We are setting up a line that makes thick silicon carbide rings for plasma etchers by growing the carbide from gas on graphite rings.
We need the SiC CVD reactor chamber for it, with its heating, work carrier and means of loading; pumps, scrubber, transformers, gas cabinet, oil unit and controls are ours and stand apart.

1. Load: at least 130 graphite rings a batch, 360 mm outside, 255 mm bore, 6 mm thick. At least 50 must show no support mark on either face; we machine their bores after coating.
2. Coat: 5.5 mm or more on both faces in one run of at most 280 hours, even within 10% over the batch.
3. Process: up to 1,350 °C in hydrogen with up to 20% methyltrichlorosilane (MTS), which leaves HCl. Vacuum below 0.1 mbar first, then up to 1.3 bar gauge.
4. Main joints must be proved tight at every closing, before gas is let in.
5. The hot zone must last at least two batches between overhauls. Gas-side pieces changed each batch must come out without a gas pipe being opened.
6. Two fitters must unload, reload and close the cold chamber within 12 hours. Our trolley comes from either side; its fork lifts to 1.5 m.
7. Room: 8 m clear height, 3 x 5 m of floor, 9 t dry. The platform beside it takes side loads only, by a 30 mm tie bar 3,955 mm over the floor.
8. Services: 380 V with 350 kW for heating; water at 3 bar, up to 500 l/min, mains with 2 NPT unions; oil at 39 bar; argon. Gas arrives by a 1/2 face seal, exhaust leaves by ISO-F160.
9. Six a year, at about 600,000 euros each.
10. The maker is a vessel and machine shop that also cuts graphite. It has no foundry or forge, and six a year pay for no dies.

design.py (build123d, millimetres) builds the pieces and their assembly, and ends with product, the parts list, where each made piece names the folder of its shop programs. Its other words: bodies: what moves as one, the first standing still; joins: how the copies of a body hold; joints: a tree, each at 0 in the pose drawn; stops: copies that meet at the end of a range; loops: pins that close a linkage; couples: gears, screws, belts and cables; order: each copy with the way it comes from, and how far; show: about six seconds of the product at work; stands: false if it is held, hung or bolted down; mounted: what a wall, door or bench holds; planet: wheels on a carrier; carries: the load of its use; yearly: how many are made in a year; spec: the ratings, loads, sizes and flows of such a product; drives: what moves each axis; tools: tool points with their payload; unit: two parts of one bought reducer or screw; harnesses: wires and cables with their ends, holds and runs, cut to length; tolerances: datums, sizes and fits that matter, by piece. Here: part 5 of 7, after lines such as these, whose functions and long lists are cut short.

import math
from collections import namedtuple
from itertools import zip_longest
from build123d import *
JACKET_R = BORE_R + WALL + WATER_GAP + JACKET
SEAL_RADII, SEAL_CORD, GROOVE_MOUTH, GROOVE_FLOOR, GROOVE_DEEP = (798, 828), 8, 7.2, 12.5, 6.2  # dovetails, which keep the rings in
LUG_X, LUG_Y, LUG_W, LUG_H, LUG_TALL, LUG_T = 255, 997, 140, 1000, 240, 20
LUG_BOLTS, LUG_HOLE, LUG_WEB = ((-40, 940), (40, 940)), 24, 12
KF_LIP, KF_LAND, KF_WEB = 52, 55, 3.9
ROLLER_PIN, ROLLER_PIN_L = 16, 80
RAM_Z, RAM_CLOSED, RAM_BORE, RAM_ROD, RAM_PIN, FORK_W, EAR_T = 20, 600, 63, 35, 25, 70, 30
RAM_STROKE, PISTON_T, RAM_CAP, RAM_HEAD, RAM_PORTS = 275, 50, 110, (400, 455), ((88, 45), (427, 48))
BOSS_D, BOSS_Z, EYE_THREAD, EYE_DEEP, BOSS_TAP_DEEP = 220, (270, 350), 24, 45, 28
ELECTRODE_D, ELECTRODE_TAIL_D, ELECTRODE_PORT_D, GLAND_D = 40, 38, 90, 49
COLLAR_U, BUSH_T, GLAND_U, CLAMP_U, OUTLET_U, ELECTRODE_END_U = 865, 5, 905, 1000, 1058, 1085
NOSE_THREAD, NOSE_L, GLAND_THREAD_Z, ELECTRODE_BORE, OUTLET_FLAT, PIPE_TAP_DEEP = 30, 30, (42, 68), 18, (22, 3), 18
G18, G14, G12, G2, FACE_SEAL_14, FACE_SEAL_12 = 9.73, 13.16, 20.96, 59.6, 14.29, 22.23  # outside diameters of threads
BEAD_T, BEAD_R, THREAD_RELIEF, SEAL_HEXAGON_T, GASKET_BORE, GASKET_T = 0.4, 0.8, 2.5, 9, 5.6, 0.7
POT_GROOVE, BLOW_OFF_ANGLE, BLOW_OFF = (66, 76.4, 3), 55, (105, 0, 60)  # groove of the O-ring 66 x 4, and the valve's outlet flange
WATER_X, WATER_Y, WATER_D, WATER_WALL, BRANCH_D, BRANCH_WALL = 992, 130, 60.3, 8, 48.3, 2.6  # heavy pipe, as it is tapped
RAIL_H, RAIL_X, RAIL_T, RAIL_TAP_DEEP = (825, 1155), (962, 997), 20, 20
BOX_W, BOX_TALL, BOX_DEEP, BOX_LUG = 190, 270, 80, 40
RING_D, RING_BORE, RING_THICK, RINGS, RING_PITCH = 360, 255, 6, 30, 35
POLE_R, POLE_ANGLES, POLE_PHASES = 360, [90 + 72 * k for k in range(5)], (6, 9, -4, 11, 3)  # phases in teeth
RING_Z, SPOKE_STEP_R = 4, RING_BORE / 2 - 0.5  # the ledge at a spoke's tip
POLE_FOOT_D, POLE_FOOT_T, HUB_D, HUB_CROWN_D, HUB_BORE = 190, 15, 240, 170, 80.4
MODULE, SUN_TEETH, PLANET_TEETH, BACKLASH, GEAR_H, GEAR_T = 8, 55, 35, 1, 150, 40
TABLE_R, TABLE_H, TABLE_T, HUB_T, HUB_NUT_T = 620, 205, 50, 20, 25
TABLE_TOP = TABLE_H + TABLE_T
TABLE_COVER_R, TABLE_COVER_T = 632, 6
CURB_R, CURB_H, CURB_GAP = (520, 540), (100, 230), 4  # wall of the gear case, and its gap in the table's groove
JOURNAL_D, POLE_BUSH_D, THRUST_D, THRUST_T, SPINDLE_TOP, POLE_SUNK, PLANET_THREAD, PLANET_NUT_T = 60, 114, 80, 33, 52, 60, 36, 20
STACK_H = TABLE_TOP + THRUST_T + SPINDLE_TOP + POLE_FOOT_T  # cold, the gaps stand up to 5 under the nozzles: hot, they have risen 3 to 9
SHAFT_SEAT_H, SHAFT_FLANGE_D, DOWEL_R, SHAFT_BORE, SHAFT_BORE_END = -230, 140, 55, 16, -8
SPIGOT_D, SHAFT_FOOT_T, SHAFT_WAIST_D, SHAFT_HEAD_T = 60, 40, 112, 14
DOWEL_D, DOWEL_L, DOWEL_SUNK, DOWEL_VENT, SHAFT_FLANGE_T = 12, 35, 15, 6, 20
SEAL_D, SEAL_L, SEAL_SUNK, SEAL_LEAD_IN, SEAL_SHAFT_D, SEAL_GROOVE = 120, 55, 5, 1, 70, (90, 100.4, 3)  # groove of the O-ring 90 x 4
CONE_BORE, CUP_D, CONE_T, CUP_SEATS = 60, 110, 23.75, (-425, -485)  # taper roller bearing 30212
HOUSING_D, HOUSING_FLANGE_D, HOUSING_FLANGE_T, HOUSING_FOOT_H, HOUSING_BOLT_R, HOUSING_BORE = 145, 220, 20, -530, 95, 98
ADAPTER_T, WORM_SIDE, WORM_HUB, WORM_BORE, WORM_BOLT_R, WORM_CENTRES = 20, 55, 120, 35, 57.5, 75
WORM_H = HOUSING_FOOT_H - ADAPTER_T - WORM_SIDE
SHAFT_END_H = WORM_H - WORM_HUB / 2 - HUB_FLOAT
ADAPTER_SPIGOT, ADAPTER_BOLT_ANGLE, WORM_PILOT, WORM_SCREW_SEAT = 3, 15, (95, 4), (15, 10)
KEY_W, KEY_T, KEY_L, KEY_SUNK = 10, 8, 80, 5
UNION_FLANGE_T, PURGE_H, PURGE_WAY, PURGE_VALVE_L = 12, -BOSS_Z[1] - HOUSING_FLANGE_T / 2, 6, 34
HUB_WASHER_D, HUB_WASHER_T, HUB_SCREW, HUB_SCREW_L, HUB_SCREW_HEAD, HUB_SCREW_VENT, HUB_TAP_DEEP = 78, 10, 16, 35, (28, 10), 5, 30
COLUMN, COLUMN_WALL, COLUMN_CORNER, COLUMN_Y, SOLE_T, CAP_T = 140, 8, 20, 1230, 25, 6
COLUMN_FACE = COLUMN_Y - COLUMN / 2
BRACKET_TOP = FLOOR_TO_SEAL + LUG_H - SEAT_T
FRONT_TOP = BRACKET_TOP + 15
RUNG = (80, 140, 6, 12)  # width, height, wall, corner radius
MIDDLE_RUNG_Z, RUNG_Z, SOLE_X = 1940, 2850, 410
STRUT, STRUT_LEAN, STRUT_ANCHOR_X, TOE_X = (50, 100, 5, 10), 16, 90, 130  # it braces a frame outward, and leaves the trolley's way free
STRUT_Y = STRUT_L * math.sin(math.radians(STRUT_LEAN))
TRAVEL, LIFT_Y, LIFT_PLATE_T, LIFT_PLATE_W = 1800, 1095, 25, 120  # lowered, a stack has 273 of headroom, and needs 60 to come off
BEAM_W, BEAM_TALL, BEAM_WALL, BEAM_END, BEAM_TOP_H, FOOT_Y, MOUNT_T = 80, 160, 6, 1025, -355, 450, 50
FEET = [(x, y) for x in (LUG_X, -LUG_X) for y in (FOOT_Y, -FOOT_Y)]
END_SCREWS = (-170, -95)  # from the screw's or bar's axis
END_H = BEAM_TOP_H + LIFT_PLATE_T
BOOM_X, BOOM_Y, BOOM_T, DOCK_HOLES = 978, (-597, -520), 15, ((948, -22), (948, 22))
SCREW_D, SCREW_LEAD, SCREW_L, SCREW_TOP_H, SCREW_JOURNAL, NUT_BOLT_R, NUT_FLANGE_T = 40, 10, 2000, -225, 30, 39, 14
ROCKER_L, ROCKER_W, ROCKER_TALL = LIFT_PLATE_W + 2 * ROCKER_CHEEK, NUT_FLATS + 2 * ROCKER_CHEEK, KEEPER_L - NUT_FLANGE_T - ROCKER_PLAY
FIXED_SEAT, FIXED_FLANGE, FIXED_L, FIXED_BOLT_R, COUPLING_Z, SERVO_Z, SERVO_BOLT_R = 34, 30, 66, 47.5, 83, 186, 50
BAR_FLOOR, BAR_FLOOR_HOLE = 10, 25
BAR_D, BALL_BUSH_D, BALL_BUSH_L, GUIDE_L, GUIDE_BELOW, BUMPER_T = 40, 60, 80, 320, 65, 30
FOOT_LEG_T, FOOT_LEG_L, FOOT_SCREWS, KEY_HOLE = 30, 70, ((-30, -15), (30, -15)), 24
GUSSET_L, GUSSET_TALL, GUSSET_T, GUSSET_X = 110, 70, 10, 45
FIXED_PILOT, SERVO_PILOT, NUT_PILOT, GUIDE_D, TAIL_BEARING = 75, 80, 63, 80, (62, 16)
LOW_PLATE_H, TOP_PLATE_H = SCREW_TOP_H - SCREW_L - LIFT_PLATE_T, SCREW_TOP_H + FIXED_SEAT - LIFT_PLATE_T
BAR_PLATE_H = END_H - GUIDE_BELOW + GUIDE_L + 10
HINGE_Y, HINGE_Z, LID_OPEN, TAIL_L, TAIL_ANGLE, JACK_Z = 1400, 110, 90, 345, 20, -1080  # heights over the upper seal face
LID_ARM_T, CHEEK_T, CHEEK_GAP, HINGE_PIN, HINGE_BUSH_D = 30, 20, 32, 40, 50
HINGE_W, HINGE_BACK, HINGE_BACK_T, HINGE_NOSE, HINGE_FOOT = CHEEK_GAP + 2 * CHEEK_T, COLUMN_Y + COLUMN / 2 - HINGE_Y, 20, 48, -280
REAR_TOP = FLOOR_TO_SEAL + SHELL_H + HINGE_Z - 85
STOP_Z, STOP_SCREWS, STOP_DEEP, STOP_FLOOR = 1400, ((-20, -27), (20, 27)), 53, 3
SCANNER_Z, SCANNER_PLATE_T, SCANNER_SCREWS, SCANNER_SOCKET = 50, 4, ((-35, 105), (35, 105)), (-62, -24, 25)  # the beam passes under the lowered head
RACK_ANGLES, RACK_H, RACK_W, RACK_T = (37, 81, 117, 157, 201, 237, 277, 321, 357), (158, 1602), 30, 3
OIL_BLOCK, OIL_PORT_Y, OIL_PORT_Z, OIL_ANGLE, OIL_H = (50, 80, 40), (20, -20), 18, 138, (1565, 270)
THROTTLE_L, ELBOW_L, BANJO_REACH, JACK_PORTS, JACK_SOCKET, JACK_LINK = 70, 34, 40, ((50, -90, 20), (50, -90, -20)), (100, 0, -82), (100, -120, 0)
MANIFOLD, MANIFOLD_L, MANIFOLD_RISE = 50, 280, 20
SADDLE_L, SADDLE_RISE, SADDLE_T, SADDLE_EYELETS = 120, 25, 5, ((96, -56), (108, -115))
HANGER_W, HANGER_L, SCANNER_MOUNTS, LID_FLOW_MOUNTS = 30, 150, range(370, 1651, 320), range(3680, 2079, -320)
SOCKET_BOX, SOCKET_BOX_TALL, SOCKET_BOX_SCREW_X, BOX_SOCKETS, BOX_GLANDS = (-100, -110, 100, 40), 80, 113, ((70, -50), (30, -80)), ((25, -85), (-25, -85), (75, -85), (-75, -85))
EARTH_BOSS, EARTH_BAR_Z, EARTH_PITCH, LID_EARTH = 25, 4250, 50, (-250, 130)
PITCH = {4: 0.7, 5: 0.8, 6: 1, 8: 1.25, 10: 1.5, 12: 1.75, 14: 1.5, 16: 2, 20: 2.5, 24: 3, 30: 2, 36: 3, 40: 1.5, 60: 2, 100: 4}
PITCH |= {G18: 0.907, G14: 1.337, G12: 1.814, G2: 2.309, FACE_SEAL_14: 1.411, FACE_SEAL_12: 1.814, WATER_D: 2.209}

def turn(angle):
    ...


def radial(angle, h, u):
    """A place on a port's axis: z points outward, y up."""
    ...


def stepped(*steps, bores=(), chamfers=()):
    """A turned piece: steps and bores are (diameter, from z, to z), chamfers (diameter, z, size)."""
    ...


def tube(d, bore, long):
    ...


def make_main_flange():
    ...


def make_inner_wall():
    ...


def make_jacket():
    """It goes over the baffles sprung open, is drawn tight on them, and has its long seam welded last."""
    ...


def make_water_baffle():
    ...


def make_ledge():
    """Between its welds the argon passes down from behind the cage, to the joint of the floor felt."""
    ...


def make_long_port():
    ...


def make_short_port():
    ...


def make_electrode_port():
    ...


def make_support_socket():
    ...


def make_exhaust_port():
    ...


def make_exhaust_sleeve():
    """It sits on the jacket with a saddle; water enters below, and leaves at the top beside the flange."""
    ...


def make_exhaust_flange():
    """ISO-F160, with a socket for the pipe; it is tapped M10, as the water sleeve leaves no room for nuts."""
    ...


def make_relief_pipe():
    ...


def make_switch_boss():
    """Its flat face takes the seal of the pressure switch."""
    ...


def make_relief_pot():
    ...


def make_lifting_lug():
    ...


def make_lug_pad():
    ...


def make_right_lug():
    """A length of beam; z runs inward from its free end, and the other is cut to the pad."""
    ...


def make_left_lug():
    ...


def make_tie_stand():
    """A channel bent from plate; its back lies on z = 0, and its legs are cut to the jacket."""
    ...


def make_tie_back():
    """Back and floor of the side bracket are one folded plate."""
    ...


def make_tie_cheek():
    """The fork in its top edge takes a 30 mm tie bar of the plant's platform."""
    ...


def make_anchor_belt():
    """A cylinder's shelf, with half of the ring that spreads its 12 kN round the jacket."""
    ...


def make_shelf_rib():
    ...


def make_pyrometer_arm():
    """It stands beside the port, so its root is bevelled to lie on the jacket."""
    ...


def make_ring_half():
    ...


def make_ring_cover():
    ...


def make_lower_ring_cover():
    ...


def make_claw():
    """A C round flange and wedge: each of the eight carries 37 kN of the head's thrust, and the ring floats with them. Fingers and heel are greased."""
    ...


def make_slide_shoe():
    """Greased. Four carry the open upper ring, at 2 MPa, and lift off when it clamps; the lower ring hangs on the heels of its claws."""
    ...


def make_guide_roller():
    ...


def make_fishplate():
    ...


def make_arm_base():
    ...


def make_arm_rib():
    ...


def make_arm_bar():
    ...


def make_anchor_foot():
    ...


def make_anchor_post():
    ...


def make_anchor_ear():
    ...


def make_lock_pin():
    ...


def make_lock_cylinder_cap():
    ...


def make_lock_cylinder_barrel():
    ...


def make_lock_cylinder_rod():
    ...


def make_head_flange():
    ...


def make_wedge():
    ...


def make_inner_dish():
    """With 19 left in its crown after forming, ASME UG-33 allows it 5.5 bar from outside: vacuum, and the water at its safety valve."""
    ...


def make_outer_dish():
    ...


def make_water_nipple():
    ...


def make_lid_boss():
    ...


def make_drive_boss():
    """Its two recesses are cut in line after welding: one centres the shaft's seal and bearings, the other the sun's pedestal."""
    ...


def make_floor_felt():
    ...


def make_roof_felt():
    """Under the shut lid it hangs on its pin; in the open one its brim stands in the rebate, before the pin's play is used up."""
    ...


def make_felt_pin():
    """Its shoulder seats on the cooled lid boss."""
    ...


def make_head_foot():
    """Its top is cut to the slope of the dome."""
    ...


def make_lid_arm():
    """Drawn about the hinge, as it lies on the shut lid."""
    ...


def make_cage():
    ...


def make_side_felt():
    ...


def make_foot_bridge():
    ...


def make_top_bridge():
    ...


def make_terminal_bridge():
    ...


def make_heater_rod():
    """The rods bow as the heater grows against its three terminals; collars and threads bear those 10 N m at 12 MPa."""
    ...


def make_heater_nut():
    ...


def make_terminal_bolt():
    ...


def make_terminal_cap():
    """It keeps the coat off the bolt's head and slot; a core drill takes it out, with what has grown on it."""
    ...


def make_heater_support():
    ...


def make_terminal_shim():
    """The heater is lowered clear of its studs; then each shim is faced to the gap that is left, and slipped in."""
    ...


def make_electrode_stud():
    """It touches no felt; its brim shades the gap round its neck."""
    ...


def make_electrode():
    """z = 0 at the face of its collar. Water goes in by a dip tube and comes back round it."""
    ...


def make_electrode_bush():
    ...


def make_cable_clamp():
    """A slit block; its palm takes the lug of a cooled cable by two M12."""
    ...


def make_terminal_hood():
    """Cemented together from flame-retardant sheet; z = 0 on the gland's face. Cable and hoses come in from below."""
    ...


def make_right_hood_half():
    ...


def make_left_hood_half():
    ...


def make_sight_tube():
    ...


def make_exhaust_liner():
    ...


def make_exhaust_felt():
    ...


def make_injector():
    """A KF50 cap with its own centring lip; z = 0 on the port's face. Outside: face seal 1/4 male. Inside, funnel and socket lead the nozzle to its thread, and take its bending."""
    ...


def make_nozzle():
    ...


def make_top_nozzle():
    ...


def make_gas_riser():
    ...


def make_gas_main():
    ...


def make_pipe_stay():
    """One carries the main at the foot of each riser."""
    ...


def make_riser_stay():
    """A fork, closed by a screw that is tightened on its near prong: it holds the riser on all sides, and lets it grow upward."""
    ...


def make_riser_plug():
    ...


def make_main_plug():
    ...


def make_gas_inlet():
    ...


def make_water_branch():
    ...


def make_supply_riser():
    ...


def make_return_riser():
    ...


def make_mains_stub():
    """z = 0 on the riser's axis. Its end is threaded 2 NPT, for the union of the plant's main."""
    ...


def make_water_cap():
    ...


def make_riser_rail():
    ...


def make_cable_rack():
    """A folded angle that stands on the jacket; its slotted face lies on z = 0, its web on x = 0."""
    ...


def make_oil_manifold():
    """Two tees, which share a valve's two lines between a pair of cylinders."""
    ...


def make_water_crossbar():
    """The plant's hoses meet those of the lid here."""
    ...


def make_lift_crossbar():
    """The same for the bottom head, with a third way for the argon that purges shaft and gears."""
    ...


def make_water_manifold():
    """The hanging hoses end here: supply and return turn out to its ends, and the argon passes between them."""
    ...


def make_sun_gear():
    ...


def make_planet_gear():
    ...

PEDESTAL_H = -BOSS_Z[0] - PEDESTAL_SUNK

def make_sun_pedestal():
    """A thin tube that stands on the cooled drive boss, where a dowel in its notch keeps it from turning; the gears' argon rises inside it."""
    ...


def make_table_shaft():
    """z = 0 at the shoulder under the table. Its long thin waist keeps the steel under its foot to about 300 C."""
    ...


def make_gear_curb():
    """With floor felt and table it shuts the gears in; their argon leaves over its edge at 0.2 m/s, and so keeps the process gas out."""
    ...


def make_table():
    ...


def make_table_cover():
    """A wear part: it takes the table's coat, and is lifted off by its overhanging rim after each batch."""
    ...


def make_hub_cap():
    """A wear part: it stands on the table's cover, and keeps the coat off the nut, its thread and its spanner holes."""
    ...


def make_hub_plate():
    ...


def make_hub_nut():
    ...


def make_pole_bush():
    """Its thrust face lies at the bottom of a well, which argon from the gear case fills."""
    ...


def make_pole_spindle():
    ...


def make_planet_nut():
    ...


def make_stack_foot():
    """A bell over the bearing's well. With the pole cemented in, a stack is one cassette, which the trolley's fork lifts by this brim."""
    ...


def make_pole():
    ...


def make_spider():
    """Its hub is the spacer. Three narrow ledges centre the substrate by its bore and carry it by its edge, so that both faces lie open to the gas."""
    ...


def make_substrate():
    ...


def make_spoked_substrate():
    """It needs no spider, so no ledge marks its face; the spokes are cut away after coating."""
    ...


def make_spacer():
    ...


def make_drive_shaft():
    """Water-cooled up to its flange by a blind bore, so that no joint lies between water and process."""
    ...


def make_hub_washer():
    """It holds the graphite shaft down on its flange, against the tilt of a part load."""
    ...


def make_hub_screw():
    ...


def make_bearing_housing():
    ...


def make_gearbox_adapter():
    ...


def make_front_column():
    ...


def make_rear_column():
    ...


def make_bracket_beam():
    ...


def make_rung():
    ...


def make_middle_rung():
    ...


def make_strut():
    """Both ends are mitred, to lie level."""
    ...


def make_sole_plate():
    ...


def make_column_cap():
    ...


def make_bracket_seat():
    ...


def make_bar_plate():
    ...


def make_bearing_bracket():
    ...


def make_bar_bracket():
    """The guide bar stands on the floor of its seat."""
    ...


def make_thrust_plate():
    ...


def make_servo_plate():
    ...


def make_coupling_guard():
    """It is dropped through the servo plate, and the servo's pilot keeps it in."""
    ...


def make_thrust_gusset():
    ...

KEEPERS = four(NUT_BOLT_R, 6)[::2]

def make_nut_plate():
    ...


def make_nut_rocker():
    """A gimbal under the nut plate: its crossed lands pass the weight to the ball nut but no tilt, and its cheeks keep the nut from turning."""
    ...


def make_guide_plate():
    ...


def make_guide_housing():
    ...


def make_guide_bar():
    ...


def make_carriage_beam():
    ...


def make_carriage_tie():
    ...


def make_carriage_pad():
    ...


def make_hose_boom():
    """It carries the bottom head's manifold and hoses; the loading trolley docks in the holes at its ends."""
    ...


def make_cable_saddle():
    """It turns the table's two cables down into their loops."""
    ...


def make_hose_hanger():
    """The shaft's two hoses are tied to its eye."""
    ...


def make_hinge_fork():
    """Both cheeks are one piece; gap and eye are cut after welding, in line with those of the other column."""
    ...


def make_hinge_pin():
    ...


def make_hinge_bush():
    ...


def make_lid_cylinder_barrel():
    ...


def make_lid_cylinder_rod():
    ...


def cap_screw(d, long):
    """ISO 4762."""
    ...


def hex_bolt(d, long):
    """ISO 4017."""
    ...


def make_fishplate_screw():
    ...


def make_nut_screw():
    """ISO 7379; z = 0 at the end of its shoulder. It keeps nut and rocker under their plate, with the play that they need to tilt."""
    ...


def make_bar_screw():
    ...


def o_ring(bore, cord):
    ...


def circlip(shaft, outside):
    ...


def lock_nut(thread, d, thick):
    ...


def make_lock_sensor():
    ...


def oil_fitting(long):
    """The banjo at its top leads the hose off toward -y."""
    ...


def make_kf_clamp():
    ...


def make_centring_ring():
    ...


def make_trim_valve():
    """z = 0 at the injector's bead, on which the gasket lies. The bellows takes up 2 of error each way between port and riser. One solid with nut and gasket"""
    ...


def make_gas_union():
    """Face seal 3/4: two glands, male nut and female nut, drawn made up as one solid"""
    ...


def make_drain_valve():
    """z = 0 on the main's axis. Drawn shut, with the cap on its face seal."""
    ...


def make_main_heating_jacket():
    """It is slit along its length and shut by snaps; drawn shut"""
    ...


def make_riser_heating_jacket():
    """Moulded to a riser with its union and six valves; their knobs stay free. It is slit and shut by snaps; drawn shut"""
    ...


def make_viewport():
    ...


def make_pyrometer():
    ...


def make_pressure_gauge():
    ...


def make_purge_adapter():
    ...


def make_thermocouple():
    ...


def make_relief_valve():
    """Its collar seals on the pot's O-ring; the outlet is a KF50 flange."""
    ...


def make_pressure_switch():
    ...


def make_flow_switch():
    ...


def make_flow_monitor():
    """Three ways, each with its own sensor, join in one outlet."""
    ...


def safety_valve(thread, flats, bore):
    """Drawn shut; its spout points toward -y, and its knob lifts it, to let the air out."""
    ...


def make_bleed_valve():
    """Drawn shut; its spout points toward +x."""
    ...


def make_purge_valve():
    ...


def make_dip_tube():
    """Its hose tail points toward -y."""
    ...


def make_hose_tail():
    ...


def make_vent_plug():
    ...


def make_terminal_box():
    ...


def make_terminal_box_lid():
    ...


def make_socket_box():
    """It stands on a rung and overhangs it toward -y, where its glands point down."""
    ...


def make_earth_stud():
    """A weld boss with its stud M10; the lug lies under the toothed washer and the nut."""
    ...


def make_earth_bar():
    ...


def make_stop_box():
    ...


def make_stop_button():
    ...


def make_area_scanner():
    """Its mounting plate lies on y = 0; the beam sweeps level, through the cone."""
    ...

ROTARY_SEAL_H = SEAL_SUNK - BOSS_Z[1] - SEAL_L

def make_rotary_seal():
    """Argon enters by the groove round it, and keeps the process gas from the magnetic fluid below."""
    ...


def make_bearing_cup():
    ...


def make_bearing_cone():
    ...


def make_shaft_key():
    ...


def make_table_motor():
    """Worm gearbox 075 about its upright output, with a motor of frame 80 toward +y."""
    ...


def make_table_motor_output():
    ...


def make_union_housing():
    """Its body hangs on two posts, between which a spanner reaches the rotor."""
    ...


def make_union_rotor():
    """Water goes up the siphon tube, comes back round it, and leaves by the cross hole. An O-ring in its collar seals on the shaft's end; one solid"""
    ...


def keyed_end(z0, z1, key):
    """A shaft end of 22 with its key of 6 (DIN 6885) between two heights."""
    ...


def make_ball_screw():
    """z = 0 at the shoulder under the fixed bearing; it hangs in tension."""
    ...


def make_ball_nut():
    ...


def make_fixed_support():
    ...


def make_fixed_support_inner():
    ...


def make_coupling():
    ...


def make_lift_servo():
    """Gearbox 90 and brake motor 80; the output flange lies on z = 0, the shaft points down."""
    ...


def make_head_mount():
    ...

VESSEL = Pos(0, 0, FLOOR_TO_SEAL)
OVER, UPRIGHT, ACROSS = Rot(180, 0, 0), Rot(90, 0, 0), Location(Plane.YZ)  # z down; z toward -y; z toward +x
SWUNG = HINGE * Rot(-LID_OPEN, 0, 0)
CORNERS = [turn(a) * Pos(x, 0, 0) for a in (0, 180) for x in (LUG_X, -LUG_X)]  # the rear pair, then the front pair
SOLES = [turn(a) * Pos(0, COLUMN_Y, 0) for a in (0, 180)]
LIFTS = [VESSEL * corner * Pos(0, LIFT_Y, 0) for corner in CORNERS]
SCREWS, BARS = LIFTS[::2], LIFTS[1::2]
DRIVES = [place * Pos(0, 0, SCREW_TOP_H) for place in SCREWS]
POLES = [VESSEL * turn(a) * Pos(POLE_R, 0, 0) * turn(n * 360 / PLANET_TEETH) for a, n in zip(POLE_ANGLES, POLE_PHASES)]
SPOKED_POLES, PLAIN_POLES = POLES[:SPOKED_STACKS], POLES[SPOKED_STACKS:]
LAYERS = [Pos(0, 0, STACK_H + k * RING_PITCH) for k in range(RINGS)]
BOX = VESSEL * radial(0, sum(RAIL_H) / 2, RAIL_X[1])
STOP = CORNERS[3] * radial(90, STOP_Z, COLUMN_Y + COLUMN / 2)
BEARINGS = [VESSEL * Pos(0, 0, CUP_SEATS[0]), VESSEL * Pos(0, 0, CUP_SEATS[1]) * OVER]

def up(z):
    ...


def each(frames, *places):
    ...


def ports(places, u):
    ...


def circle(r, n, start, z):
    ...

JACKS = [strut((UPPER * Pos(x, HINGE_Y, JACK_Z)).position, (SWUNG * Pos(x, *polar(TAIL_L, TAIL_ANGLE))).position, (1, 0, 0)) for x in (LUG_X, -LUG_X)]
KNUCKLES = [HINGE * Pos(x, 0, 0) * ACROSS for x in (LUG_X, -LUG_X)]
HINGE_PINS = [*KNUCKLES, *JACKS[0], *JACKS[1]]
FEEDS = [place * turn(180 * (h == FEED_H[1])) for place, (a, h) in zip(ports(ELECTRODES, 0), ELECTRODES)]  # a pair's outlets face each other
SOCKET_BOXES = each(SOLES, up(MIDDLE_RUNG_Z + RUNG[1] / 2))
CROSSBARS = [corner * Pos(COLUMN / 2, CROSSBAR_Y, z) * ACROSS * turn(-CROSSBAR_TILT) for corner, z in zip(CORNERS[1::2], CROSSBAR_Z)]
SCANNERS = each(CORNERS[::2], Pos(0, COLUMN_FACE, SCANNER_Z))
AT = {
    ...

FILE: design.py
    "Riser rail": [VESSEL * Pos(WATER_X, 0, h - RAIL_T / 2) for h in RAIL_H],
    "Hose tail": each(FEEDS, radial(90, OUTLET_U, ELECTRODE_TAIL_D / 2 - OUTLET_FLAT[1])),
    "Vent plug": each(FEEDS, radial(-90, OUTLET_U, ELECTRODE_TAIL_D / 2 - OUTLET_FLAT[1])),
    "Cable rack": each(ports([(a, 0) for a in RACK_ANGLES], JACKET_R + RACK_W), Rot(0, 180, 0)),
    "Oil manifold": [*ports([(OIL_ANGLE, h) for h in OIL_H], JACKET_R), radial(90, RUNG_Z, COLUMN_Y + RUNG[0] / 2)],
    "Water crossbar": CROSSBARS[:1],
    "Lift crossbar": CROSSBARS[1:],
    "Water manifold": [VESSEL * Pos(-MANIFOLD_L / 2, BOOM_Y[0] - MANIFOLD / 2, BEAM_TOP_H + MANIFOLD_RISE) * ACROSS],
    "Cable saddle": [VESSEL * Pos(-SADDLE_T / 2, FOOT_Y + BEAM_W / 2, BEAM_TOP_H + SADDLE_RISE) * ACROSS],
    "Hose hanger": each([VESSEL * up(BEAM_TOP_H - BEAM_TALL)], Pos(-SADDLE_T / 2, -FOOT_Y, 0) * ACROSS, Pos(LUG_X, HANGER_W / 2, 0) * turn(-90) * ACROSS),
    "Earth bar": [CORNERS[1] * Pos(0, COLUMN_Y, 0) * radial(180, EARTH_BAR_Z, COLUMN / 2)],
    "Earth stud": [VESSEL * Pos(-LUG_X - 40, LUG_Y - 100, LUG_H + LUG_TALL), SWUNG * Pos(-LUG_X - LID_ARM_T / 2, *LID_EARTH) * ACROSS * OVER],
    "Socket box": SOCKET_BOXES,
    "Terminal box": [BOX],
    "Terminal box lid": [BOX * up(BOX_DEEP)],
    "Box screw": [VESSEL * radial(0, h, RAIL_X[1] + 2) for h in RAIL_H] + each(SOCKET_BOXES, *circle(SOCKET_BOX_SCREW_X, 2, 0, 2)),
    "Stop box": [STOP],
    "Stop button": [STOP * up(STOP_DEEP)],
    "Stop screw": each([STOP], *[Pos(-x, y, STOP_FLOOR) for x, y in STOP_SCREWS]),
    "Area scanner": SCANNERS,
    "Scanner screw": each(SCANNERS, *[Pos(x, -SCANNER_PLATE_T, z) * UPRIGHT for x, z in SCANNER_SCREWS]),
    # Work carrier
    "Sun pedestal": [VESSEL * turn(POLE_ANGLES[0]) * up(PEDESTAL_H)],
    "Sun gear": [VESSEL * turn(POLE_ANGLES[0]) * up(GEAR_H)],
    "Gear curb": [VESSEL * up(CURB_H[0])],
    "Table shaft": [VESSEL * up(TABLE_H)],
    "Table": [VESSEL * up(TABLE_H)],
    "Table cover": [VESSEL * up(TABLE_TOP)],
    "Hub cap": [VESSEL * up(TABLE_TOP + TABLE_COVER_T)],
    "Hub plate": [VESSEL * up(TABLE_TOP)],
    "Hub nut": [VESSEL * up(TABLE_TOP + HUB_T)],
    "Pole bush": each(POLES, up(TABLE_TOP)),
    "Pole spindle": each(POLES, up(TABLE_TOP + THRUST_T)),
    "Planet gear": each(POLES, up(GEAR_H)),
    "Planet nut": each(POLES, up(GEAR_H) * OVER),
    "Pole": each(POLES, up(STACK_H - POLE_FOOT_T - POLE_SUNK)),
    "Stack foot": each(POLES, up(STACK_H - POLE_FOOT_T)),
    "Spoked substrate": each(SPOKED_POLES, *LAYERS),
    "Spacer": each(SPOKED_POLES, *each(LAYERS[:-1], up(RING_THICK))),
    "Spider": each(PLAIN_POLES, *LAYERS),
    "Substrate": each(PLAIN_POLES, *each(LAYERS, up(RING_Z))),
    # Table drive
    "Drive shaft": [VESSEL * up(SHAFT_SEAT_H)],
    "Hub washer": [VESSEL * up(SHAFT_SEAT_H + SHAFT_FOOT_T)],
    "Hub screw": [VESSEL * up(SHAFT_SEAT_H + SHAFT_FOOT_T + HUB_WASHER_T) * turn(45)],
    "Drive dowel": each([VESSEL], *circle(DOWEL_R, 2, 0, SHAFT_SEAT_H - DOWEL_SUNK)),
    "Rotary seal": [VESSEL * up(ROTARY_SEAL_H)],
    "Cartridge seal": [VESSEL * up(SEAL_SUNK - BOSS_Z[1] + 1.5)],
    "Bearing housing": [VESSEL * up(HOUSING_FOOT_H)],
    "Purge valve": [VESSEL * radial(-90, PURGE_H, HOUSING_FLANGE_D / 2)],
    "Bearing cup": BEARINGS,
    "Bearing cone": BEARINGS,
    "Shaft nut": [BEARINGS[1] * up(CONE_T)],

    "Housing bolt": each([VESSEL * OVER], *circle(HOUSING_BOLT_R, 6, 0, BOSS_Z[1] + HOUSING_FLANGE_T)) + each([VESSEL], *circle(HOUSING_BOLT_R, 4, ADAPTER_BOLT_ANGLE, HOUSING_FOOT_H + HOUSING_FLANGE_T)),
    "Gearbox adapter": [VESSEL * up(HOUSING_FOOT_H)],
    "Gearbox screw": each([VESSEL], *circle(WORM_BOLT_R, 4, 45, HOUSING_FOOT_H - WORM_SCREW_SEAT[1])) + each(each([VESSEL], *circle(WORM_BOLT_R, 2, 45, WORM_H - WORM_SIDE - UNION_FLANGE_T)), OVER),
    "Table motor": [VESSEL * up(WORM_H)],
    "Table motor output": [VESSEL * up(WORM_H)],
    "Shaft key": [VESSEL * radial(0, WORM_H, WORM_BORE / 2 - KEY_SUNK)],
    "Union housing": [VESSEL * up(WORM_H - WORM_SIDE)],
    "Union rotor": [VESSEL * up(SHAFT_END_H)],
    # Frame
    "Sole plate": SOLES,
    "Rear column": each(CORNERS[:2], Pos(0, COLUMN_Y, SOLE_T)),
    "Front column": each(CORNERS[2:], Pos(0, COLUMN_Y, SOLE_T)),
    "Column cap": each(CORNERS[:2], Pos(0, COLUMN_Y, REAR_TOP)) + each(CORNERS[2:], Pos(0, COLUMN_Y, FRONT_TOP)),
    "Rung": each(CORNERS[1::2], Pos(COLUMN / 2, COLUMN_Y, RUNG_Z) * ACROSS),
    "Middle rung": each(CORNERS[1::2], Pos(COLUMN / 2, COLUMN_Y, MIDDLE_RUNG_Z) * ACROSS),
    "Strut": each(SOLES, Pos(0, STRUT_Y, SOLE_T) * turn(-90) * Rot(0, STRUT_LEAN, 0)),
    "Bracket beam": each(CORNERS, Pos(0, COLUMN_FACE, BRACKET_TOP - COLUMN / 2) * UPRIGHT),
    "Bracket seat": each(CORNERS, Pos(0, LUG_BOLTS[0][1], BRACKET_TOP)),
    "Lug bolt": each(CORNERS, *[VESSEL * Pos(x, y, LUG_H + LUG_T) for x, y in LUG_BOLTS]),
    # Lift
    "Bar plate": each(BARS, up(BAR_PLATE_H)),
    "Bar bracket": each(BARS, up(LOW_PLATE_H)),
    "Bearing bracket": each(SCREWS, up(LOW_PLATE_H)),
    "Bracket screw": each(LIFTS, *[Pos(x, COLUMN_FACE - LIFT_Y + COLUMN_WALL, LOW_PLATE_H + z) * UPRIGHT * OVER for x, z in FOOT_SCREWS]),
    "Thrust plate": each(SCREWS, up(TOP_PLATE_H)),
    "Thrust gusset": each(SCREWS, *[Pos(x - GUSSET_T / 2, COLUMN_FACE - LIFT_Y, TOP_PLATE_H) * ACROSS for x in (-GUSSET_X, GUSSET_X)]),
    "Servo plate": each(DRIVES, up(SERVO_Z - LIFT_PLATE_T)),
    "Guide bar": each(BARS, up(LOW_PLATE_H + BAR_FLOOR)),
    "Bar screw": each(BARS, radial(-90, BAR_PLATE_H + LIFT_PLATE_T / 2, BAR_D / 2 + 30)),
    "Lift bumper": each(BARS, up(LOW_PLATE_H + LIFT_PLATE_T)),
    "Guide plate": each(BARS, up(END_H)),
    "Guide housing": each(BARS, up(END_H - GUIDE_BELOW)),
    "Ball bush": each(BARS, up(END_H - GUIDE_BELOW + BALL_BUSH_L) * OVER, up(END_H - GUIDE_BELOW + GUIDE_L - BALL_BUSH_L)),
    "Nut plate": each(SCREWS, up(END_H)),
    "Nut rocker": each(SCREWS, up(END_H - ROCKER_TALL / 2)),
    "Ball screw": DRIVES,
    "Ball nut": each(SCREWS, up(END_H - ROCKER_TALL)),
    "Nut screw": each(SCREWS, *[Pos(x, y, END_H) * OVER for x, y, d in KEEPERS]),
    "Fixed support": DRIVES,
    "Fixed support inner": DRIVES,
    "Support screw": each(DRIVES, *circle(FIXED_BOLT_R, 4, 45, FIXED_SEAT + FIXED_FLANGE)),
    "Screw nut": each(DRIVES, up(FIXED_L)),
    "Tail bearing": each(DRIVES, up(-SCREW_L - TAIL_BEARING[1])),
    "Coupling": each(DRIVES, up(COUPLING_Z)),
    "Coupling guard": each(DRIVES, up(FIXED_SEAT + FIXED_FLANGE)),
    "Lift servo": each(DRIVES, up(SERVO_Z)),
    "Lift servo shaft": each(DRIVES, up(SERVO_Z)),
    "Servo screw": each(DRIVES, *circle(SERVO_BOLT_R, 4, 45, SERVO_Z + 8)),
    "Carriage beam": [VESSEL * Pos(x, BEAM_END, BEAM_TOP_H - BEAM_TALL / 2) * UPRIGHT for x in (LUG_X, -LUG_X)],
    "Carriage tie": [VESSEL * Pos(BEAM_W / 2 - LUG_X, y, BEAM_TOP_H - BEAM_TALL / 2) * ACROSS for y in (FOOT_Y, -FOOT_Y)],
    "Carriage pad": each(LIFTS, up(BEAM_TOP_H)),
    "Carriage screw": each(LIFTS, *[Pos(0, y, END_H + LIFT_PLATE_T) for y in END_SCREWS]),
    "Hose boom": [VESSEL * Pos(0, sum(BOOM_Y) / 2, BEAM_TOP_H)],
    "Head mount": [VESSEL * Pos(x, y, BEAM_TOP_H) for x, y in FEET],
    "Mount screw": [VESSEL * Pos(x, y, BEAM_TOP_H - BEAM_WALL) * OVER for x, y in FEET],
    # Lid hinge
    "Hinge fork": each(KNUCKLES, *[Pos(0, z, -HINGE_W / 2) for z in (0, JACK_Z - HINGE_Z)]),
    "Hinge bush": each(KNUCKLES, up(-LID_ARM_T / 2)),
    "Hinge pin": each(HINGE_PINS, up(HINGE_W / 2)),
    "Hinge circlip": each(HINGE_PINS, OVER * up(HINGE_W / 2 + 0.15)),
    "Lid cylinder barrel": [base for base, end in JACKS],
    "Lid cylinder rod": [end for base, end in JACKS],
}

if __name__ == "__main__":
    placed = lambda name, piece: [place * piece for place in AT[name]]
    assembly = Compound(children=[
        *placed("Main flange", make_main_flange()),  # Main flange
        *placed("Inner wall", make_inner_wall()),  # Inner wall
        *placed("Jacket", make_jacket()),  # Jacket
        *placed("Water baffle", make_water_baffle()),  # Water baffle
        *placed("Ledge", make_ledge()),  # Ledge
        *placed("Long port", make_long_port()),  # Long port
        *placed("Short port", make_short_port()),  # Short port
        *placed("Electrode port", make_electrode_port()),  # Electrode port
        *placed("Support socket", make_support_socket()),  # Support socket
        *placed("Exhaust port", make_exhaust_port()),  # Exhaust port
        *placed("Exhaust sleeve", make_exhaust_sleeve()),  # Exhaust sleeve
        *placed("Exhaust flange", make_exhaust_flange()),  # Exhaust flange
        *placed("Relief pipe", make_relief_pipe()),  # Relief pipe
        *placed("Relief pot", make_relief_pot()),  # Relief pot
        *placed("Switch boss", make_switch_boss()),  # Switch boss
        *placed("Lifting lug", make_lifting_lug()),  # Lifting lug
        *placed("Lug pad", make_lug_pad()),  # Lug pad
        *placed("Right lug", make_right_lug()),  # Right lug
        *placed("Left lug", make_left_lug()),  # Left lug
        *placed("Tie stand", make_tie_stand()),  # Tie stand
        *placed("Tie back", make_tie_back()),  # Tie back
        *placed("Tie cheek", make_tie_cheek()),  # Tie cheek
        *placed("Tie screw", cap_screw(16, 30)),  # Tie screw
        *placed("Anchor belt", make_anchor_belt()),  # Anchor belt
        *placed("Shelf rib", make_shelf_rib()),  # Shelf rib
        *placed("Pyrometer arm", make_pyrometer_arm()),  # Pyrometer arm
        *placed("Inner seal", o_ring(2 * SEAL_RADII[0] - SEAL_CORD, SEAL_CORD)),  # Inner seal
        *placed("Outer seal", o_ring(2 * SEAL_RADII[1] - SEAL_CORD, SEAL_CORD)),  # Outer seal
        *placed("Ring half", make_ring_half()),  # Ring half
        *placed("Ring cover", make_ring_cover()),  # Ring cover
        *placed("Lower ring cover", make_lower_ring_cover()),  # Lower ring cover
        *placed("Cover screw", cap_screw(12, 35)),  # Cover screw
        *placed("Lower cover screw", cap_screw(12, 35)),  # Lower cover screw
        *placed("Claw", make_claw()),  # Claw
        *placed("Slide shoe", make_slide_shoe()),  # Slide shoe
        *placed("Guide roller", make_guide_roller()),  # Guide roller
        *placed("Roller pin", stepped((ROLLER_PIN, 0, ROLLER_PIN_L))),  # Roller pin
        *placed("Fishplate", make_fishplate()),  # Fishplate
        *placed("Fishplate screw", make_fishplate_screw()),  # Fishplate screw
        *placed("Arm base", make_arm_base()),  # Arm base
        *placed("Arm rib", make_arm_rib()),  # Arm rib
        *placed("Arm bar", make_arm_bar()),  # Arm bar
        *placed("Arm screw", cap_screw(16, 40)),  # Arm screw
        *placed("Anchor foot", make_anchor_foot()),  # Anchor foot
        *placed("Anchor post", make_anchor_post()),  # Anchor post
        *placed("Anchor ear", make_anchor_ear()),  # Anchor ear
        *placed("Anchor screw", cap_screw(16, 50)),  # Anchor screw
        *placed("Lock cylinder cap", make_lock_cylinder_cap()),  # Lock cylinder cap
        *placed("Lock cylinder barrel", make_lock_cylinder_barrel()),  # Lock cylinder barrel
        *placed("Lock cylinder rod", make_lock_cylinder_rod()),  # Lock cylinder rod
        *placed("Lock pin", make_lock_pin()),  # Lock pin
        *placed("Lock circlip", circlip(RAM_PIN, 31)),  # Lock circlip
        *placed("Oil throttle", oil_fitting(THROTTLE_L)),  # Oil throttle
        *placed("Oil elbow", oil_fitting(ELBOW_L)),  # Oil elbow
        *placed("Lock sensor", make_lock_sensor()),  # Lock sensor
        *placed("Head flange", make_head_flange()),  # Head flange
        *placed("Wedge", make_wedge()),  # Wedge
        *placed("Wedge screw", cap_screw(8, 20)),  # Wedge screw
        *placed("Inner dish", make_inner_dish()),  # Inner dish
        *placed("Outer dish", make_outer_dish()),  # Outer dish
        *placed("Water nipple", make_water_nipple()),  # Water nipple
        *placed("Lid boss", make_lid_boss()),  # Lid boss
        *placed("Drive boss", make_drive_boss()),  # Drive boss
        *placed("Pedestal dowel", stepped((DOWEL_D, 0, DOWEL_L))),  # Pedestal dowel
        *placed("Roof felt", make_roof_felt()),  # Roof felt
        *placed("Felt pin", make_felt_pin()),  # Felt pin
        *placed("Floor felt", make_floor_felt()),  # Floor felt
        *placed("Head foot", make_head_foot()),  # Head foot
        *placed("Lid arm", make_lid_arm()),  # Lid arm
        *placed("Cage", make_cage()),  # Cage
        *placed("Side felt", make_side_felt()),  # Side felt
        *placed("Foot bridge", make_foot_bridge()),  # Foot bridge
        *placed("Heater rod", make_heater_rod()),  # Heater rod
        *placed("Top bridge", make_top_bridge()),  # Top bridge
        *placed("Terminal bridge", make_terminal_bridge()),  # Terminal bridge
        *placed("Heater nut", make_heater_nut()),  # Heater nut
        *placed("Heater support", make_heater_support()),  # Heater support
        *placed("Terminal bolt", make_terminal_bolt()),  # Terminal bolt
        *placed("Terminal cap", make_terminal_cap()),  # Terminal cap
        *placed("Terminal shim", make_terminal_shim()),  # Terminal shim
        *placed("Electrode stud", make_electrode_stud()),  # Electrode stud
        *placed("Electrode", make_electrode()),  # Electrode
        *placed("Electrode bush", make_electrode_bush()),  # Electrode bush
        *placed("Electrode seal", o_ring(ELECTRODE_D, 6)),  # Electrode seal
        *placed("Electrode nut", lock_nut(ELECTRODE_D, 58, 14)),  # Electrode nut
        *placed("Cable clamp", make_cable_clamp()),  # Cable clamp
        *placed("Clamp screw", cap_screw(12, 55)),  # Clamp screw
        *placed("Dip tube", make_dip_tube()),  # Dip tube
        *placed("Terminal hood", make_terminal_hood()),  # Terminal hood
        *placed("Right hood half", make_right_hood_half()),  # Right hood half
        *placed("Left hood half", make_left_hood_half()),  # Left hood half
        *placed("Hood screw", cap_screw(6, 16)),  # Hood screw
        *placed("Sight tube", make_sight_tube()),  # Sight tube
        *placed("Exhaust liner", make_exhaust_liner()),  # Exhaust liner
        *placed("Exhaust felt", make_exhaust_felt()),  # Exhaust felt
        *placed("Injector", make_injector()),  # Injector
        *placed("Injector seal", o_ring(KF_LAND, 5)),  # Injector seal
        *placed("Nozzle", make_nozzle()),  # Nozzle
        *placed("Top nozzle", make_top_nozzle()),  # Top nozzle
        *placed("KF clamp", make_kf_clamp()),  # KF clamp
        *placed("Trim valve", make_trim_valve()),  # Trim valve
        *placed("Gas riser", make_gas_riser()),  # Gas riser
        *placed("Gas union", make_gas_union()),  # Gas union
        *placed("Riser plug", make_riser_plug()),  # Riser plug
        *placed("Gas main", make_gas_main()),  # Gas main
        *placed("Pipe stay", make_pipe_stay()),  # Pipe stay
        *placed("Riser stay", make_riser_stay()),  # Riser stay
        *placed("Stay screw", cap_screw(6, 35)),  # Stay screw
        *placed("Drain valve", make_drain_valve()),  # Drain valve
        *placed("Main heating jacket", make_main_heating_jacket()),  # Main heating jacket
        *placed("Riser heating jacket", make_riser_heating_jacket()),  # Riser heating jacket
        *placed("Main plug", make_main_plug()),  # Main plug
        *placed("Gas inlet", make_gas_inlet()),  # Gas inlet
        *placed("Centring ring", make_centring_ring()),  # Centring ring
        *placed("Viewport", make_viewport()),  # Viewport
        *placed("Viewport window", stepped((49, 125, 133))),  # Viewport window
        *placed("Pyrometer", make_pyrometer()),  # Pyrometer
        *placed("Pyrometer screw", cap_screw(6, 30)),  # Pyrometer screw
        *placed("Pressure gauge", make_pressure_gauge()),  # Pressure gauge
        *placed("Purge adapter", make_purge_adapter()),  # Purge adapter
        *placed("Thermocouple", make_thermocouple()),  # Thermocouple
        *placed("Relief valve", make_relief_valve()),  # Relief valve
        *placed("Relief bonnet", stepped((62, 95, 160), (40, 85, 95))),  # Relief bonnet
        *placed("Relief seal", o_ring(POT_GROOVE[0], 4)),  # Relief seal
        *placed("Pressure switch", make_pressure_switch()),  # Pressure switch
        *placed("Water branch", make_water_branch()),  # Water branch
        *placed("Supply riser", make_supply_riser()),  # Supply riser
        *placed("Return riser", make_return_riser()),  # Return riser
        *placed("Water cap", make_water_cap()),  # Water cap
        *placed("Mains stub", make_mains_stub()),  # Mains stub
        *placed("Flow switch", make_flow_switch()),  # Flow switch
        *placed("Flow monitor", make_flow_monitor()),  # Flow monitor
        *placed("Bleed valve", make_bleed_valve()),  # Bleed valve
        *placed("Jacket safety valve", safety_valve(G12, 27, 13)),  # Jacket safety valve
        *placed("Head safety valve", safety_valve(G14, 17, 6)),  # Head safety valve
        *placed("Riser rail", make_riser_rail()),  # Riser rail
        *placed("Hose tail", make_hose_tail()),  # Hose tail
        *placed("Vent plug", make_vent_plug()),  # Vent plug
        *placed("Cable rack", make_cable_rack()),  # Cable rack
        *placed("Oil manifold", make_oil_manifold()),  # Oil manifold
        *placed("Water crossbar", make_water_crossbar()),  # Water crossbar
        *placed("Lift crossbar", make_lift_crossbar()),  # Lift crossbar
        *placed("Water manifold", make_water_manifold()),  # Water manifold
        *placed("Cable saddle", make_cable_saddle()),  # Cable saddle
        *placed("Hose hanger", make_hose_hanger()),  # Hose hanger
        *placed("Earth bar", make_earth_bar()),  # Earth bar
        *placed("Earth stud", make_earth_stud()),  # Earth stud
        *placed("Socket box", make_socket_box()),  # Socket box
        *placed("Terminal box", make_terminal_box()),  # Terminal box
        *placed("Terminal box lid", make_terminal_box_lid()),  # Terminal box lid
        *placed("Box screw", cap_screw(6, 16)),  # Box screw
        *placed("Stop box", make_stop_box()),  # Stop box
        *placed("Stop button", make_stop_button()),  # Stop button
        *placed("Stop screw", cap_screw(4, 12)),  # Stop screw
        *placed("Area scanner", make_area_scanner()),  # Area scanner
        *placed("Scanner screw", cap_screw(6, 16)),  # Scanner screw
        *placed("Sun pedestal", make_sun_pedestal()),  # Sun pedestal
        *placed("Sun gear", make_sun_gear()),  # Sun gear
        *placed("Gear curb", make_gear_curb()),  # Gear curb
        *placed("Table shaft", make_table_shaft()),  # Table shaft
        *placed("Table", make_table()),  # Table
        *placed("Table cover", make_table_cover()),  # Table cover
        *placed("Hub cap", make_hub_cap()),  # Hub cap
        *placed("Hub plate", make_hub_plate()),  # Hub plate
        *placed("Hub nut", make_hub_nut()),  # Hub nut
        *placed("Pole bush", make_pole_bush()),  # Pole bush
        *placed("Pole spindle", make_pole_spindle()),  # Pole spindle
        *placed("Planet gear", make_planet_gear()),  # Planet gear
        *placed("Planet nut", make_planet_nut()),  # Planet nut
        *placed("Pole", make_pole()),  # Pole
        *placed("Stack foot", make_stack_foot()),  # Stack foot
        *placed("Spoked substrate", make_spoked_substrate()),  # Spoked substrate
        *placed("Spacer", make_spacer()),  # Spacer
        *placed("Spider", make_spider()),  # Spider
        *placed("Substrate", make_substrate()),  # Substrate
        *placed("Drive shaft", make_drive_shaft()),  # Drive shaft
        *placed("Hub washer", make_hub_washer()),  # Hub washer
        *placed("Hub screw", make_hub_screw()),  # Hub screw
        *placed("Drive dowel", stepped((DOWEL_D, 0, DOWEL_L))),  # Drive dowel
        *placed("Rotary seal", make_rotary_seal()),  # Rotary seal
        *placed("Cartridge seal", o_ring(90, 4)),  # Cartridge seal
        *placed("Bearing housing", make_bearing_housing()),  # Bearing housing
        *placed("Purge valve", make_purge_valve()),  # Purge valve
        *placed("Bearing cup", make_bearing_cup()),  # Bearing cup
        *placed("Bearing cone", make_bearing_cone()),  # Bearing cone
        *placed("Shaft nut", lock_nut(CONE_BORE, 80, 16)),  # Shaft nut
        *placed("Housing bolt", hex_bolt(12, 40)),  # Housing bolt
        *placed("Gearbox adapter", make_gearbox_adapter()),  # Gearbox adapter
        *placed("Gearbox screw", cap_screw(8, 20)),  # Gearbox screw
        *placed("Table motor", make_table_motor()),  # Table motor
        *placed("Table motor output", make_table_motor_output()),  # Table motor output
        *placed("Shaft key", make_shaft_key()),  # Shaft key
        *placed("Union housing", make_union_housing()),  # Union housing
        *placed("Union rotor", make_union_rotor()),  # Union rotor
        *placed("Sole plate", make_sole_plate()),  # Sole plate
        *placed("Rear column", make_rear_column()),  # Rear column
        *placed("Front column", make_front_column()),  # Front column
        *placed("Column cap", make_column_cap()),  # Column cap
        *placed("Rung", make_rung()),  # Rung
        *placed("Middle rung", make_middle_rung()),  # Middle rung
        *placed("Strut", make_strut()),  # Strut
        *placed("Bracket beam", make_bracket_beam()),  # Bracket beam
        *placed("Bracket seat", make_bracket_seat()),  # Bracket seat
        *placed("Lug bolt", hex_bolt(20, 40)),  # Lug bolt
        *placed("Bar plate", make_bar_plate()),  # Bar plate
        *placed("Bar bracket", make_bar_bracket()),  # Bar bracket
        *placed("Bearing bracket", make_bearing_bracket()),  # Bearing bracket
        *placed("Bracket screw", cap_screw(12, 30)),  # Bracket screw
        *placed("Thrust plate", make_thrust_plate()),  # Thrust plate
        *placed("Thrust gusset", make_thrust_gusset()),  # Thrust gusset
        *placed("Servo plate", make_servo_plate()),  # Servo plate
        *placed("Guide bar", make_guide_bar()),  # Guide bar
        *placed("Bar screw", make_bar_screw()),  # Bar screw
        *placed("Lift bumper", tube(80, BAR_D + 1, BUMPER_T)),  # Lift bumper
        *placed("Guide plate", make_guide_plate()),  # Guide plate
        *placed("Guide housing", make_guide_housing()),  # Guide housing
        *placed("Ball bush", tube(BALL_BUSH_D, BAR_D + 0.04, BALL_BUSH_L)),  # Ball bush
        *placed("Nut plate", make_nut_plate()),  # Nut plate
        *placed("Nut rocker", make_nut_rocker()),  # Nut rocker
        *placed("Ball screw", make_ball_screw()),  # Ball screw
        *placed("Ball nut", make_ball_nut()),  # Ball nut
        *placed("Nut screw", make_nut_screw()),  # Nut screw
        *placed("Fixed support", make_fixed_support()),  # Fixed support
        *placed("Fixed support inner", make_fixed_support_inner()),  # Fixed support inner
        *placed("Support screw", cap_screw(10, 50)),  # Support screw
        *placed("Screw nut", lock_nut(SCREW_JOURNAL, 45, 12)),  # Screw nut
        *placed("Tail bearing", tube(TAIL_BEARING[0], SCREW_JOURNAL, TAIL_BEARING[1])),  # Tail bearing
        *placed("Coupling", make_coupling()),  # Coupling
        *placed("Coupling guard", make_coupling_guard()),  # Coupling guard
        *placed("Lift servo", make_lift_servo()),  # Lift servo
        *placed("Lift servo shaft", keyed_end(-48, 25, (-44, -16))),  # Lift servo shaft
        *placed("Servo screw", cap_screw(6, 20)),  # Servo screw
        *placed("Carriage beam", make_carriage_beam()),  # Carriage beam
        *placed("Carriage tie", make_carriage_tie()),  # Carriage tie
        *placed("Carriage pad", make_carriage_pad()),  # Carriage pad
        *placed("Carriage screw", cap_screw(16, 45)),  # Carriage screw
        *placed("Hose boom", make_hose_boom()),  # Hose boom
        *placed("Head mount", make_head_mount()),  # Head mount
        *placed("Mount screw", cap_screw(12, 20)),  # Mount screw
        *placed("Hinge fork", make_hinge_fork()),  # Hinge fork
        *placed("Hinge bush", make_hinge_bush()),  # Hinge bush
        *placed("Hinge pin", make_hinge_pin()),  # Hinge pin
        *placed("Hinge circlip", circlip(HINGE_PIN, 48)),  # Hinge circlip
        *placed("Lid cylinder barrel", make_lid_cylinder_barrel()),  # Lid cylinder barrel
        *placed("Lid cylinder rod", make_lid_cylinder_rod()),  # Lid cylinder rod
    ])


# ---------------------------------------------------------------- Product
SS316, SS304, STEEL, GRAPHITE = "stainless steel 316L", "stainless steel 304L", "structural steel S355", "graphite"
FELT = "rigid graphite insulation, purified, foil-faced, 2000 C"
# Only the carbon steel outside is painted; stainless steel and graphite are bare, and their tints tell the pieces apart.
MINT, GREY, STONE, BLUE, OLIVE = "#d6f5dc paint", "#8e8e8e paint", "#b3aba3 paint", "#8c9cd0 paint", "#c5c88a paint"
BRIGHT, PINK, TAN, STRAW, SAGE = "stainless", "#d4a4ca stainless", "#cc9a7e stainless", "#e6e2b4 stainless", "#aecab4 stainless"
DARK, PALE, FOIL, CHALK = "#313131 graphite", "#c2c2c2 graphite", "#c9c9c9 felt", "#d0d0d0 ceramic"
LOCK_RAM = "hydraulic cylinder 63/35 x 275, fork ends for 25 mm pins, 70 bar"
LID_RAM = "hydraulic cylinder 125/56 x 500, eye and fork for 40 mm pins, load-holding valves, two end switches 24 V, 160 bar"
TABLE_MOTOR = "worm gear motor 075, gearbox 100:1, 0.37 kW 380 V three-phase induction, six-pole, with thermal protector and encoder, 9 rpm, 200 N m, bore 35"
LIFT_SERVO = "AC servo motor 0.75 kW with planetary gearbox 20:1, 45 N m at 150 rpm, holding brake, and absolute encoder that reads its thermal protector"
BALL_SCREW = "heavy ball screw 40 x 10 with nut and safety nut, ground, thread 2000, 58 kN"
HEATING_JACKET = "lagged silicone heating jacket with snaps and earthed screen, 230 V {} W, thermostat 70 C, thermal fuse and low-temperature contact"
TERMINAL_BOX = "terminal box 190 x 270 x 82, IP65, with 48 terminals, bridges, twelve glands and a heavy-duty socket"


def male(d, start, end, pitch=None):
    """A thread between two points, or two heights on the piece's axis."""
    start, end = (list(p) if isinstance(p, tuple) else [0, 0, p] for p in (start, end))
    return {"male": True, "d": d, "pitch": pitch or PITCH[d], "from": start, "to": end}


def female(*sizes, **fine):
    return {**male(*sizes, **fine), "male": False}


def seal_thread(seal, tip):
    return male(seal.thread, tip - seal.shank_l + THREAD_RELIEF, tip - seal.nose_l)


def made(name, material, finish, *threads, **more):
    return {"folder": name.lower().replace(" ", "_"), "material": material, "finish": finish, **({"threads": threads} if threads else {}), **more}


def bought(what, material, finish, grams, *threads, **more):
    return {"bought": what, "material": material, "finish": finish, "grams": grams, **({"threads": threads} if threads else {}), **more}


PIECES = {
    # Vessel
    "Main flange": made("Main flange", SS316, PINK),
    "Inner wall": made("Inner wall", SS316, BRIGHT),
    "Jacket": made("Jacket", SS304, BRIGHT),
    "Water baffle": made("Water baffle", SS304, BRIGHT),
    "Ledge": made("Ledge", SS316, BRIGHT),
    "Long port": made("Long port", SS316, SAGE),
    "Short port": made("Short port", SS316, BRIGHT),
    "Electrode port": made("Electrode port", SS316, BRIGHT),
    "Support socket": made("Support socket", SS316, PINK),
    "Exhaust port": made("Exhaust port", SS316, BRIGHT),
    "Exhaust sleeve": made("Exhaust sleeve", SS304, BRIGHT),
    "Exhaust flange": made("Exhaust flange", SS316, BRIGHT),
    "Relief pipe": made("Relief pipe", SS316, TAN),
    "Relief pot": made("Relief pot", SS316, TAN),
    "Switch boss": made("Switch boss", SS316, TAN),
    "Lifting lug": made("Lifting lug", SS304, PINK),
    "Lug pad": made("Lug pad", SS304, BRIGHT),
    "Right lug": made("Right lug", SS304, TAN),
    "Left lug": made("Left lug", SS304, TAN),
    "Tie stand": made("Tie stand", SS304, STRAW),
    "Tie back": made("Tie back", STEEL, GREY),
    "Tie cheek": made("Tie cheek", STEEL, GREY),
    "Tie screw": {"bought": "ISO4762 M16x30", "finish": "blackened steel"},
    "Anchor belt": made("Anchor belt", SS304, SAGE),
    "Shelf rib": made("Shelf rib", SS304, SAGE),
    "Pyrometer arm": made("Pyrometer arm", SS304, "grey steel"),
    "Inner seal": {"bought": "ORING 1588x8", "material": "rubber FKM, 60 Shore A", "finish": "black rubber"},
    "Outer seal": {"bought": "ORING 1648x8", "material": "rubber FKM, 60 Shore A", "finish": "black rubber"},
    # Locks
    "Ring half": made("Ring half", STEEL, MINT),
    "Ring cover": made("Ring cover", STEEL, MINT),
    "Lower ring cover": made("Lower ring cover", STEEL, MINT),
    "Cover screw": {"bought": "ISO4762 M12x35", "finish": "blackened steel"},
    "Lower cover screw": {"bought": "ISO4762 M12x35", "finish": "blackened steel"},
    "Claw": made("Claw", "bronze CuAl10", "#f5bca8 bronze"),
    "Slide shoe": made("Slide shoe", "bronze CuSn12", "bronze"),
    "Guide roller": made("Guide roller", "bronze CuSn12", "bronze"),
    "Roller pin": {"bought": "ISO2338 16x80"},
    "Fishplate": made("Fishplate", STEEL, STONE),
    "Fishplate screw": {"bought": "ISO10642 M10x25"},
    "Arm base": made("Arm base", STEEL, BLUE),
    "Arm rib": made("Arm rib", STEEL, BLUE),
    "Arm bar": made("Arm bar", STEEL, BLUE),
    "Arm screw": {"bought": "ISO4762 M16x40", "finish": "blackened steel"},
    "Anchor foot": made("Anchor foot", STEEL, STONE),
    "Anchor post": made("Anchor post", STEEL, STONE),
    "Anchor ear": made("Anchor ear", STEEL, STONE),
    "Anchor screw": {"bought": "ISO4762 M16x50", "finish": "blackened steel"},
    "Lock cylinder cap": bought(LOCK_RAM, "steel", "black paint", 4200, female(G14, (RAM_PORTS[0][0], -RAM_PORTS[0][1], 0), (RAM_PORTS[0][0], -33, 0))),
    "Lock cylinder barrel": bought(LOCK_RAM, "steel", "#b4cbc8 paint", 7500, female(G14, (RAM_PORTS[1][0], -RAM_PORTS[1][1], 0), (RAM_PORTS[1][0], -36, 0))),
    "Lock cylinder rod": bought(LOCK_RAM, "steel", "blackened steel", 5600),
    "Lock pin": made("Lock pin", "alloy steel 42CrMo4", "zinc steel"),
    "Lock circlip": bought("external circlip DIN 471 25 x 1.2", "spring steel", "blackened steel", 2, flexible=True),
    "Oil throttle": bought("one-way throttle valve G1/4 with swivel elbow", "steel", "blackened steel", 180, male(G14, -10, 0)),
    "Oil elbow": bought("banjo elbow G1/4", "steel", "blackened steel", 90, male(G14, -10, 0)),
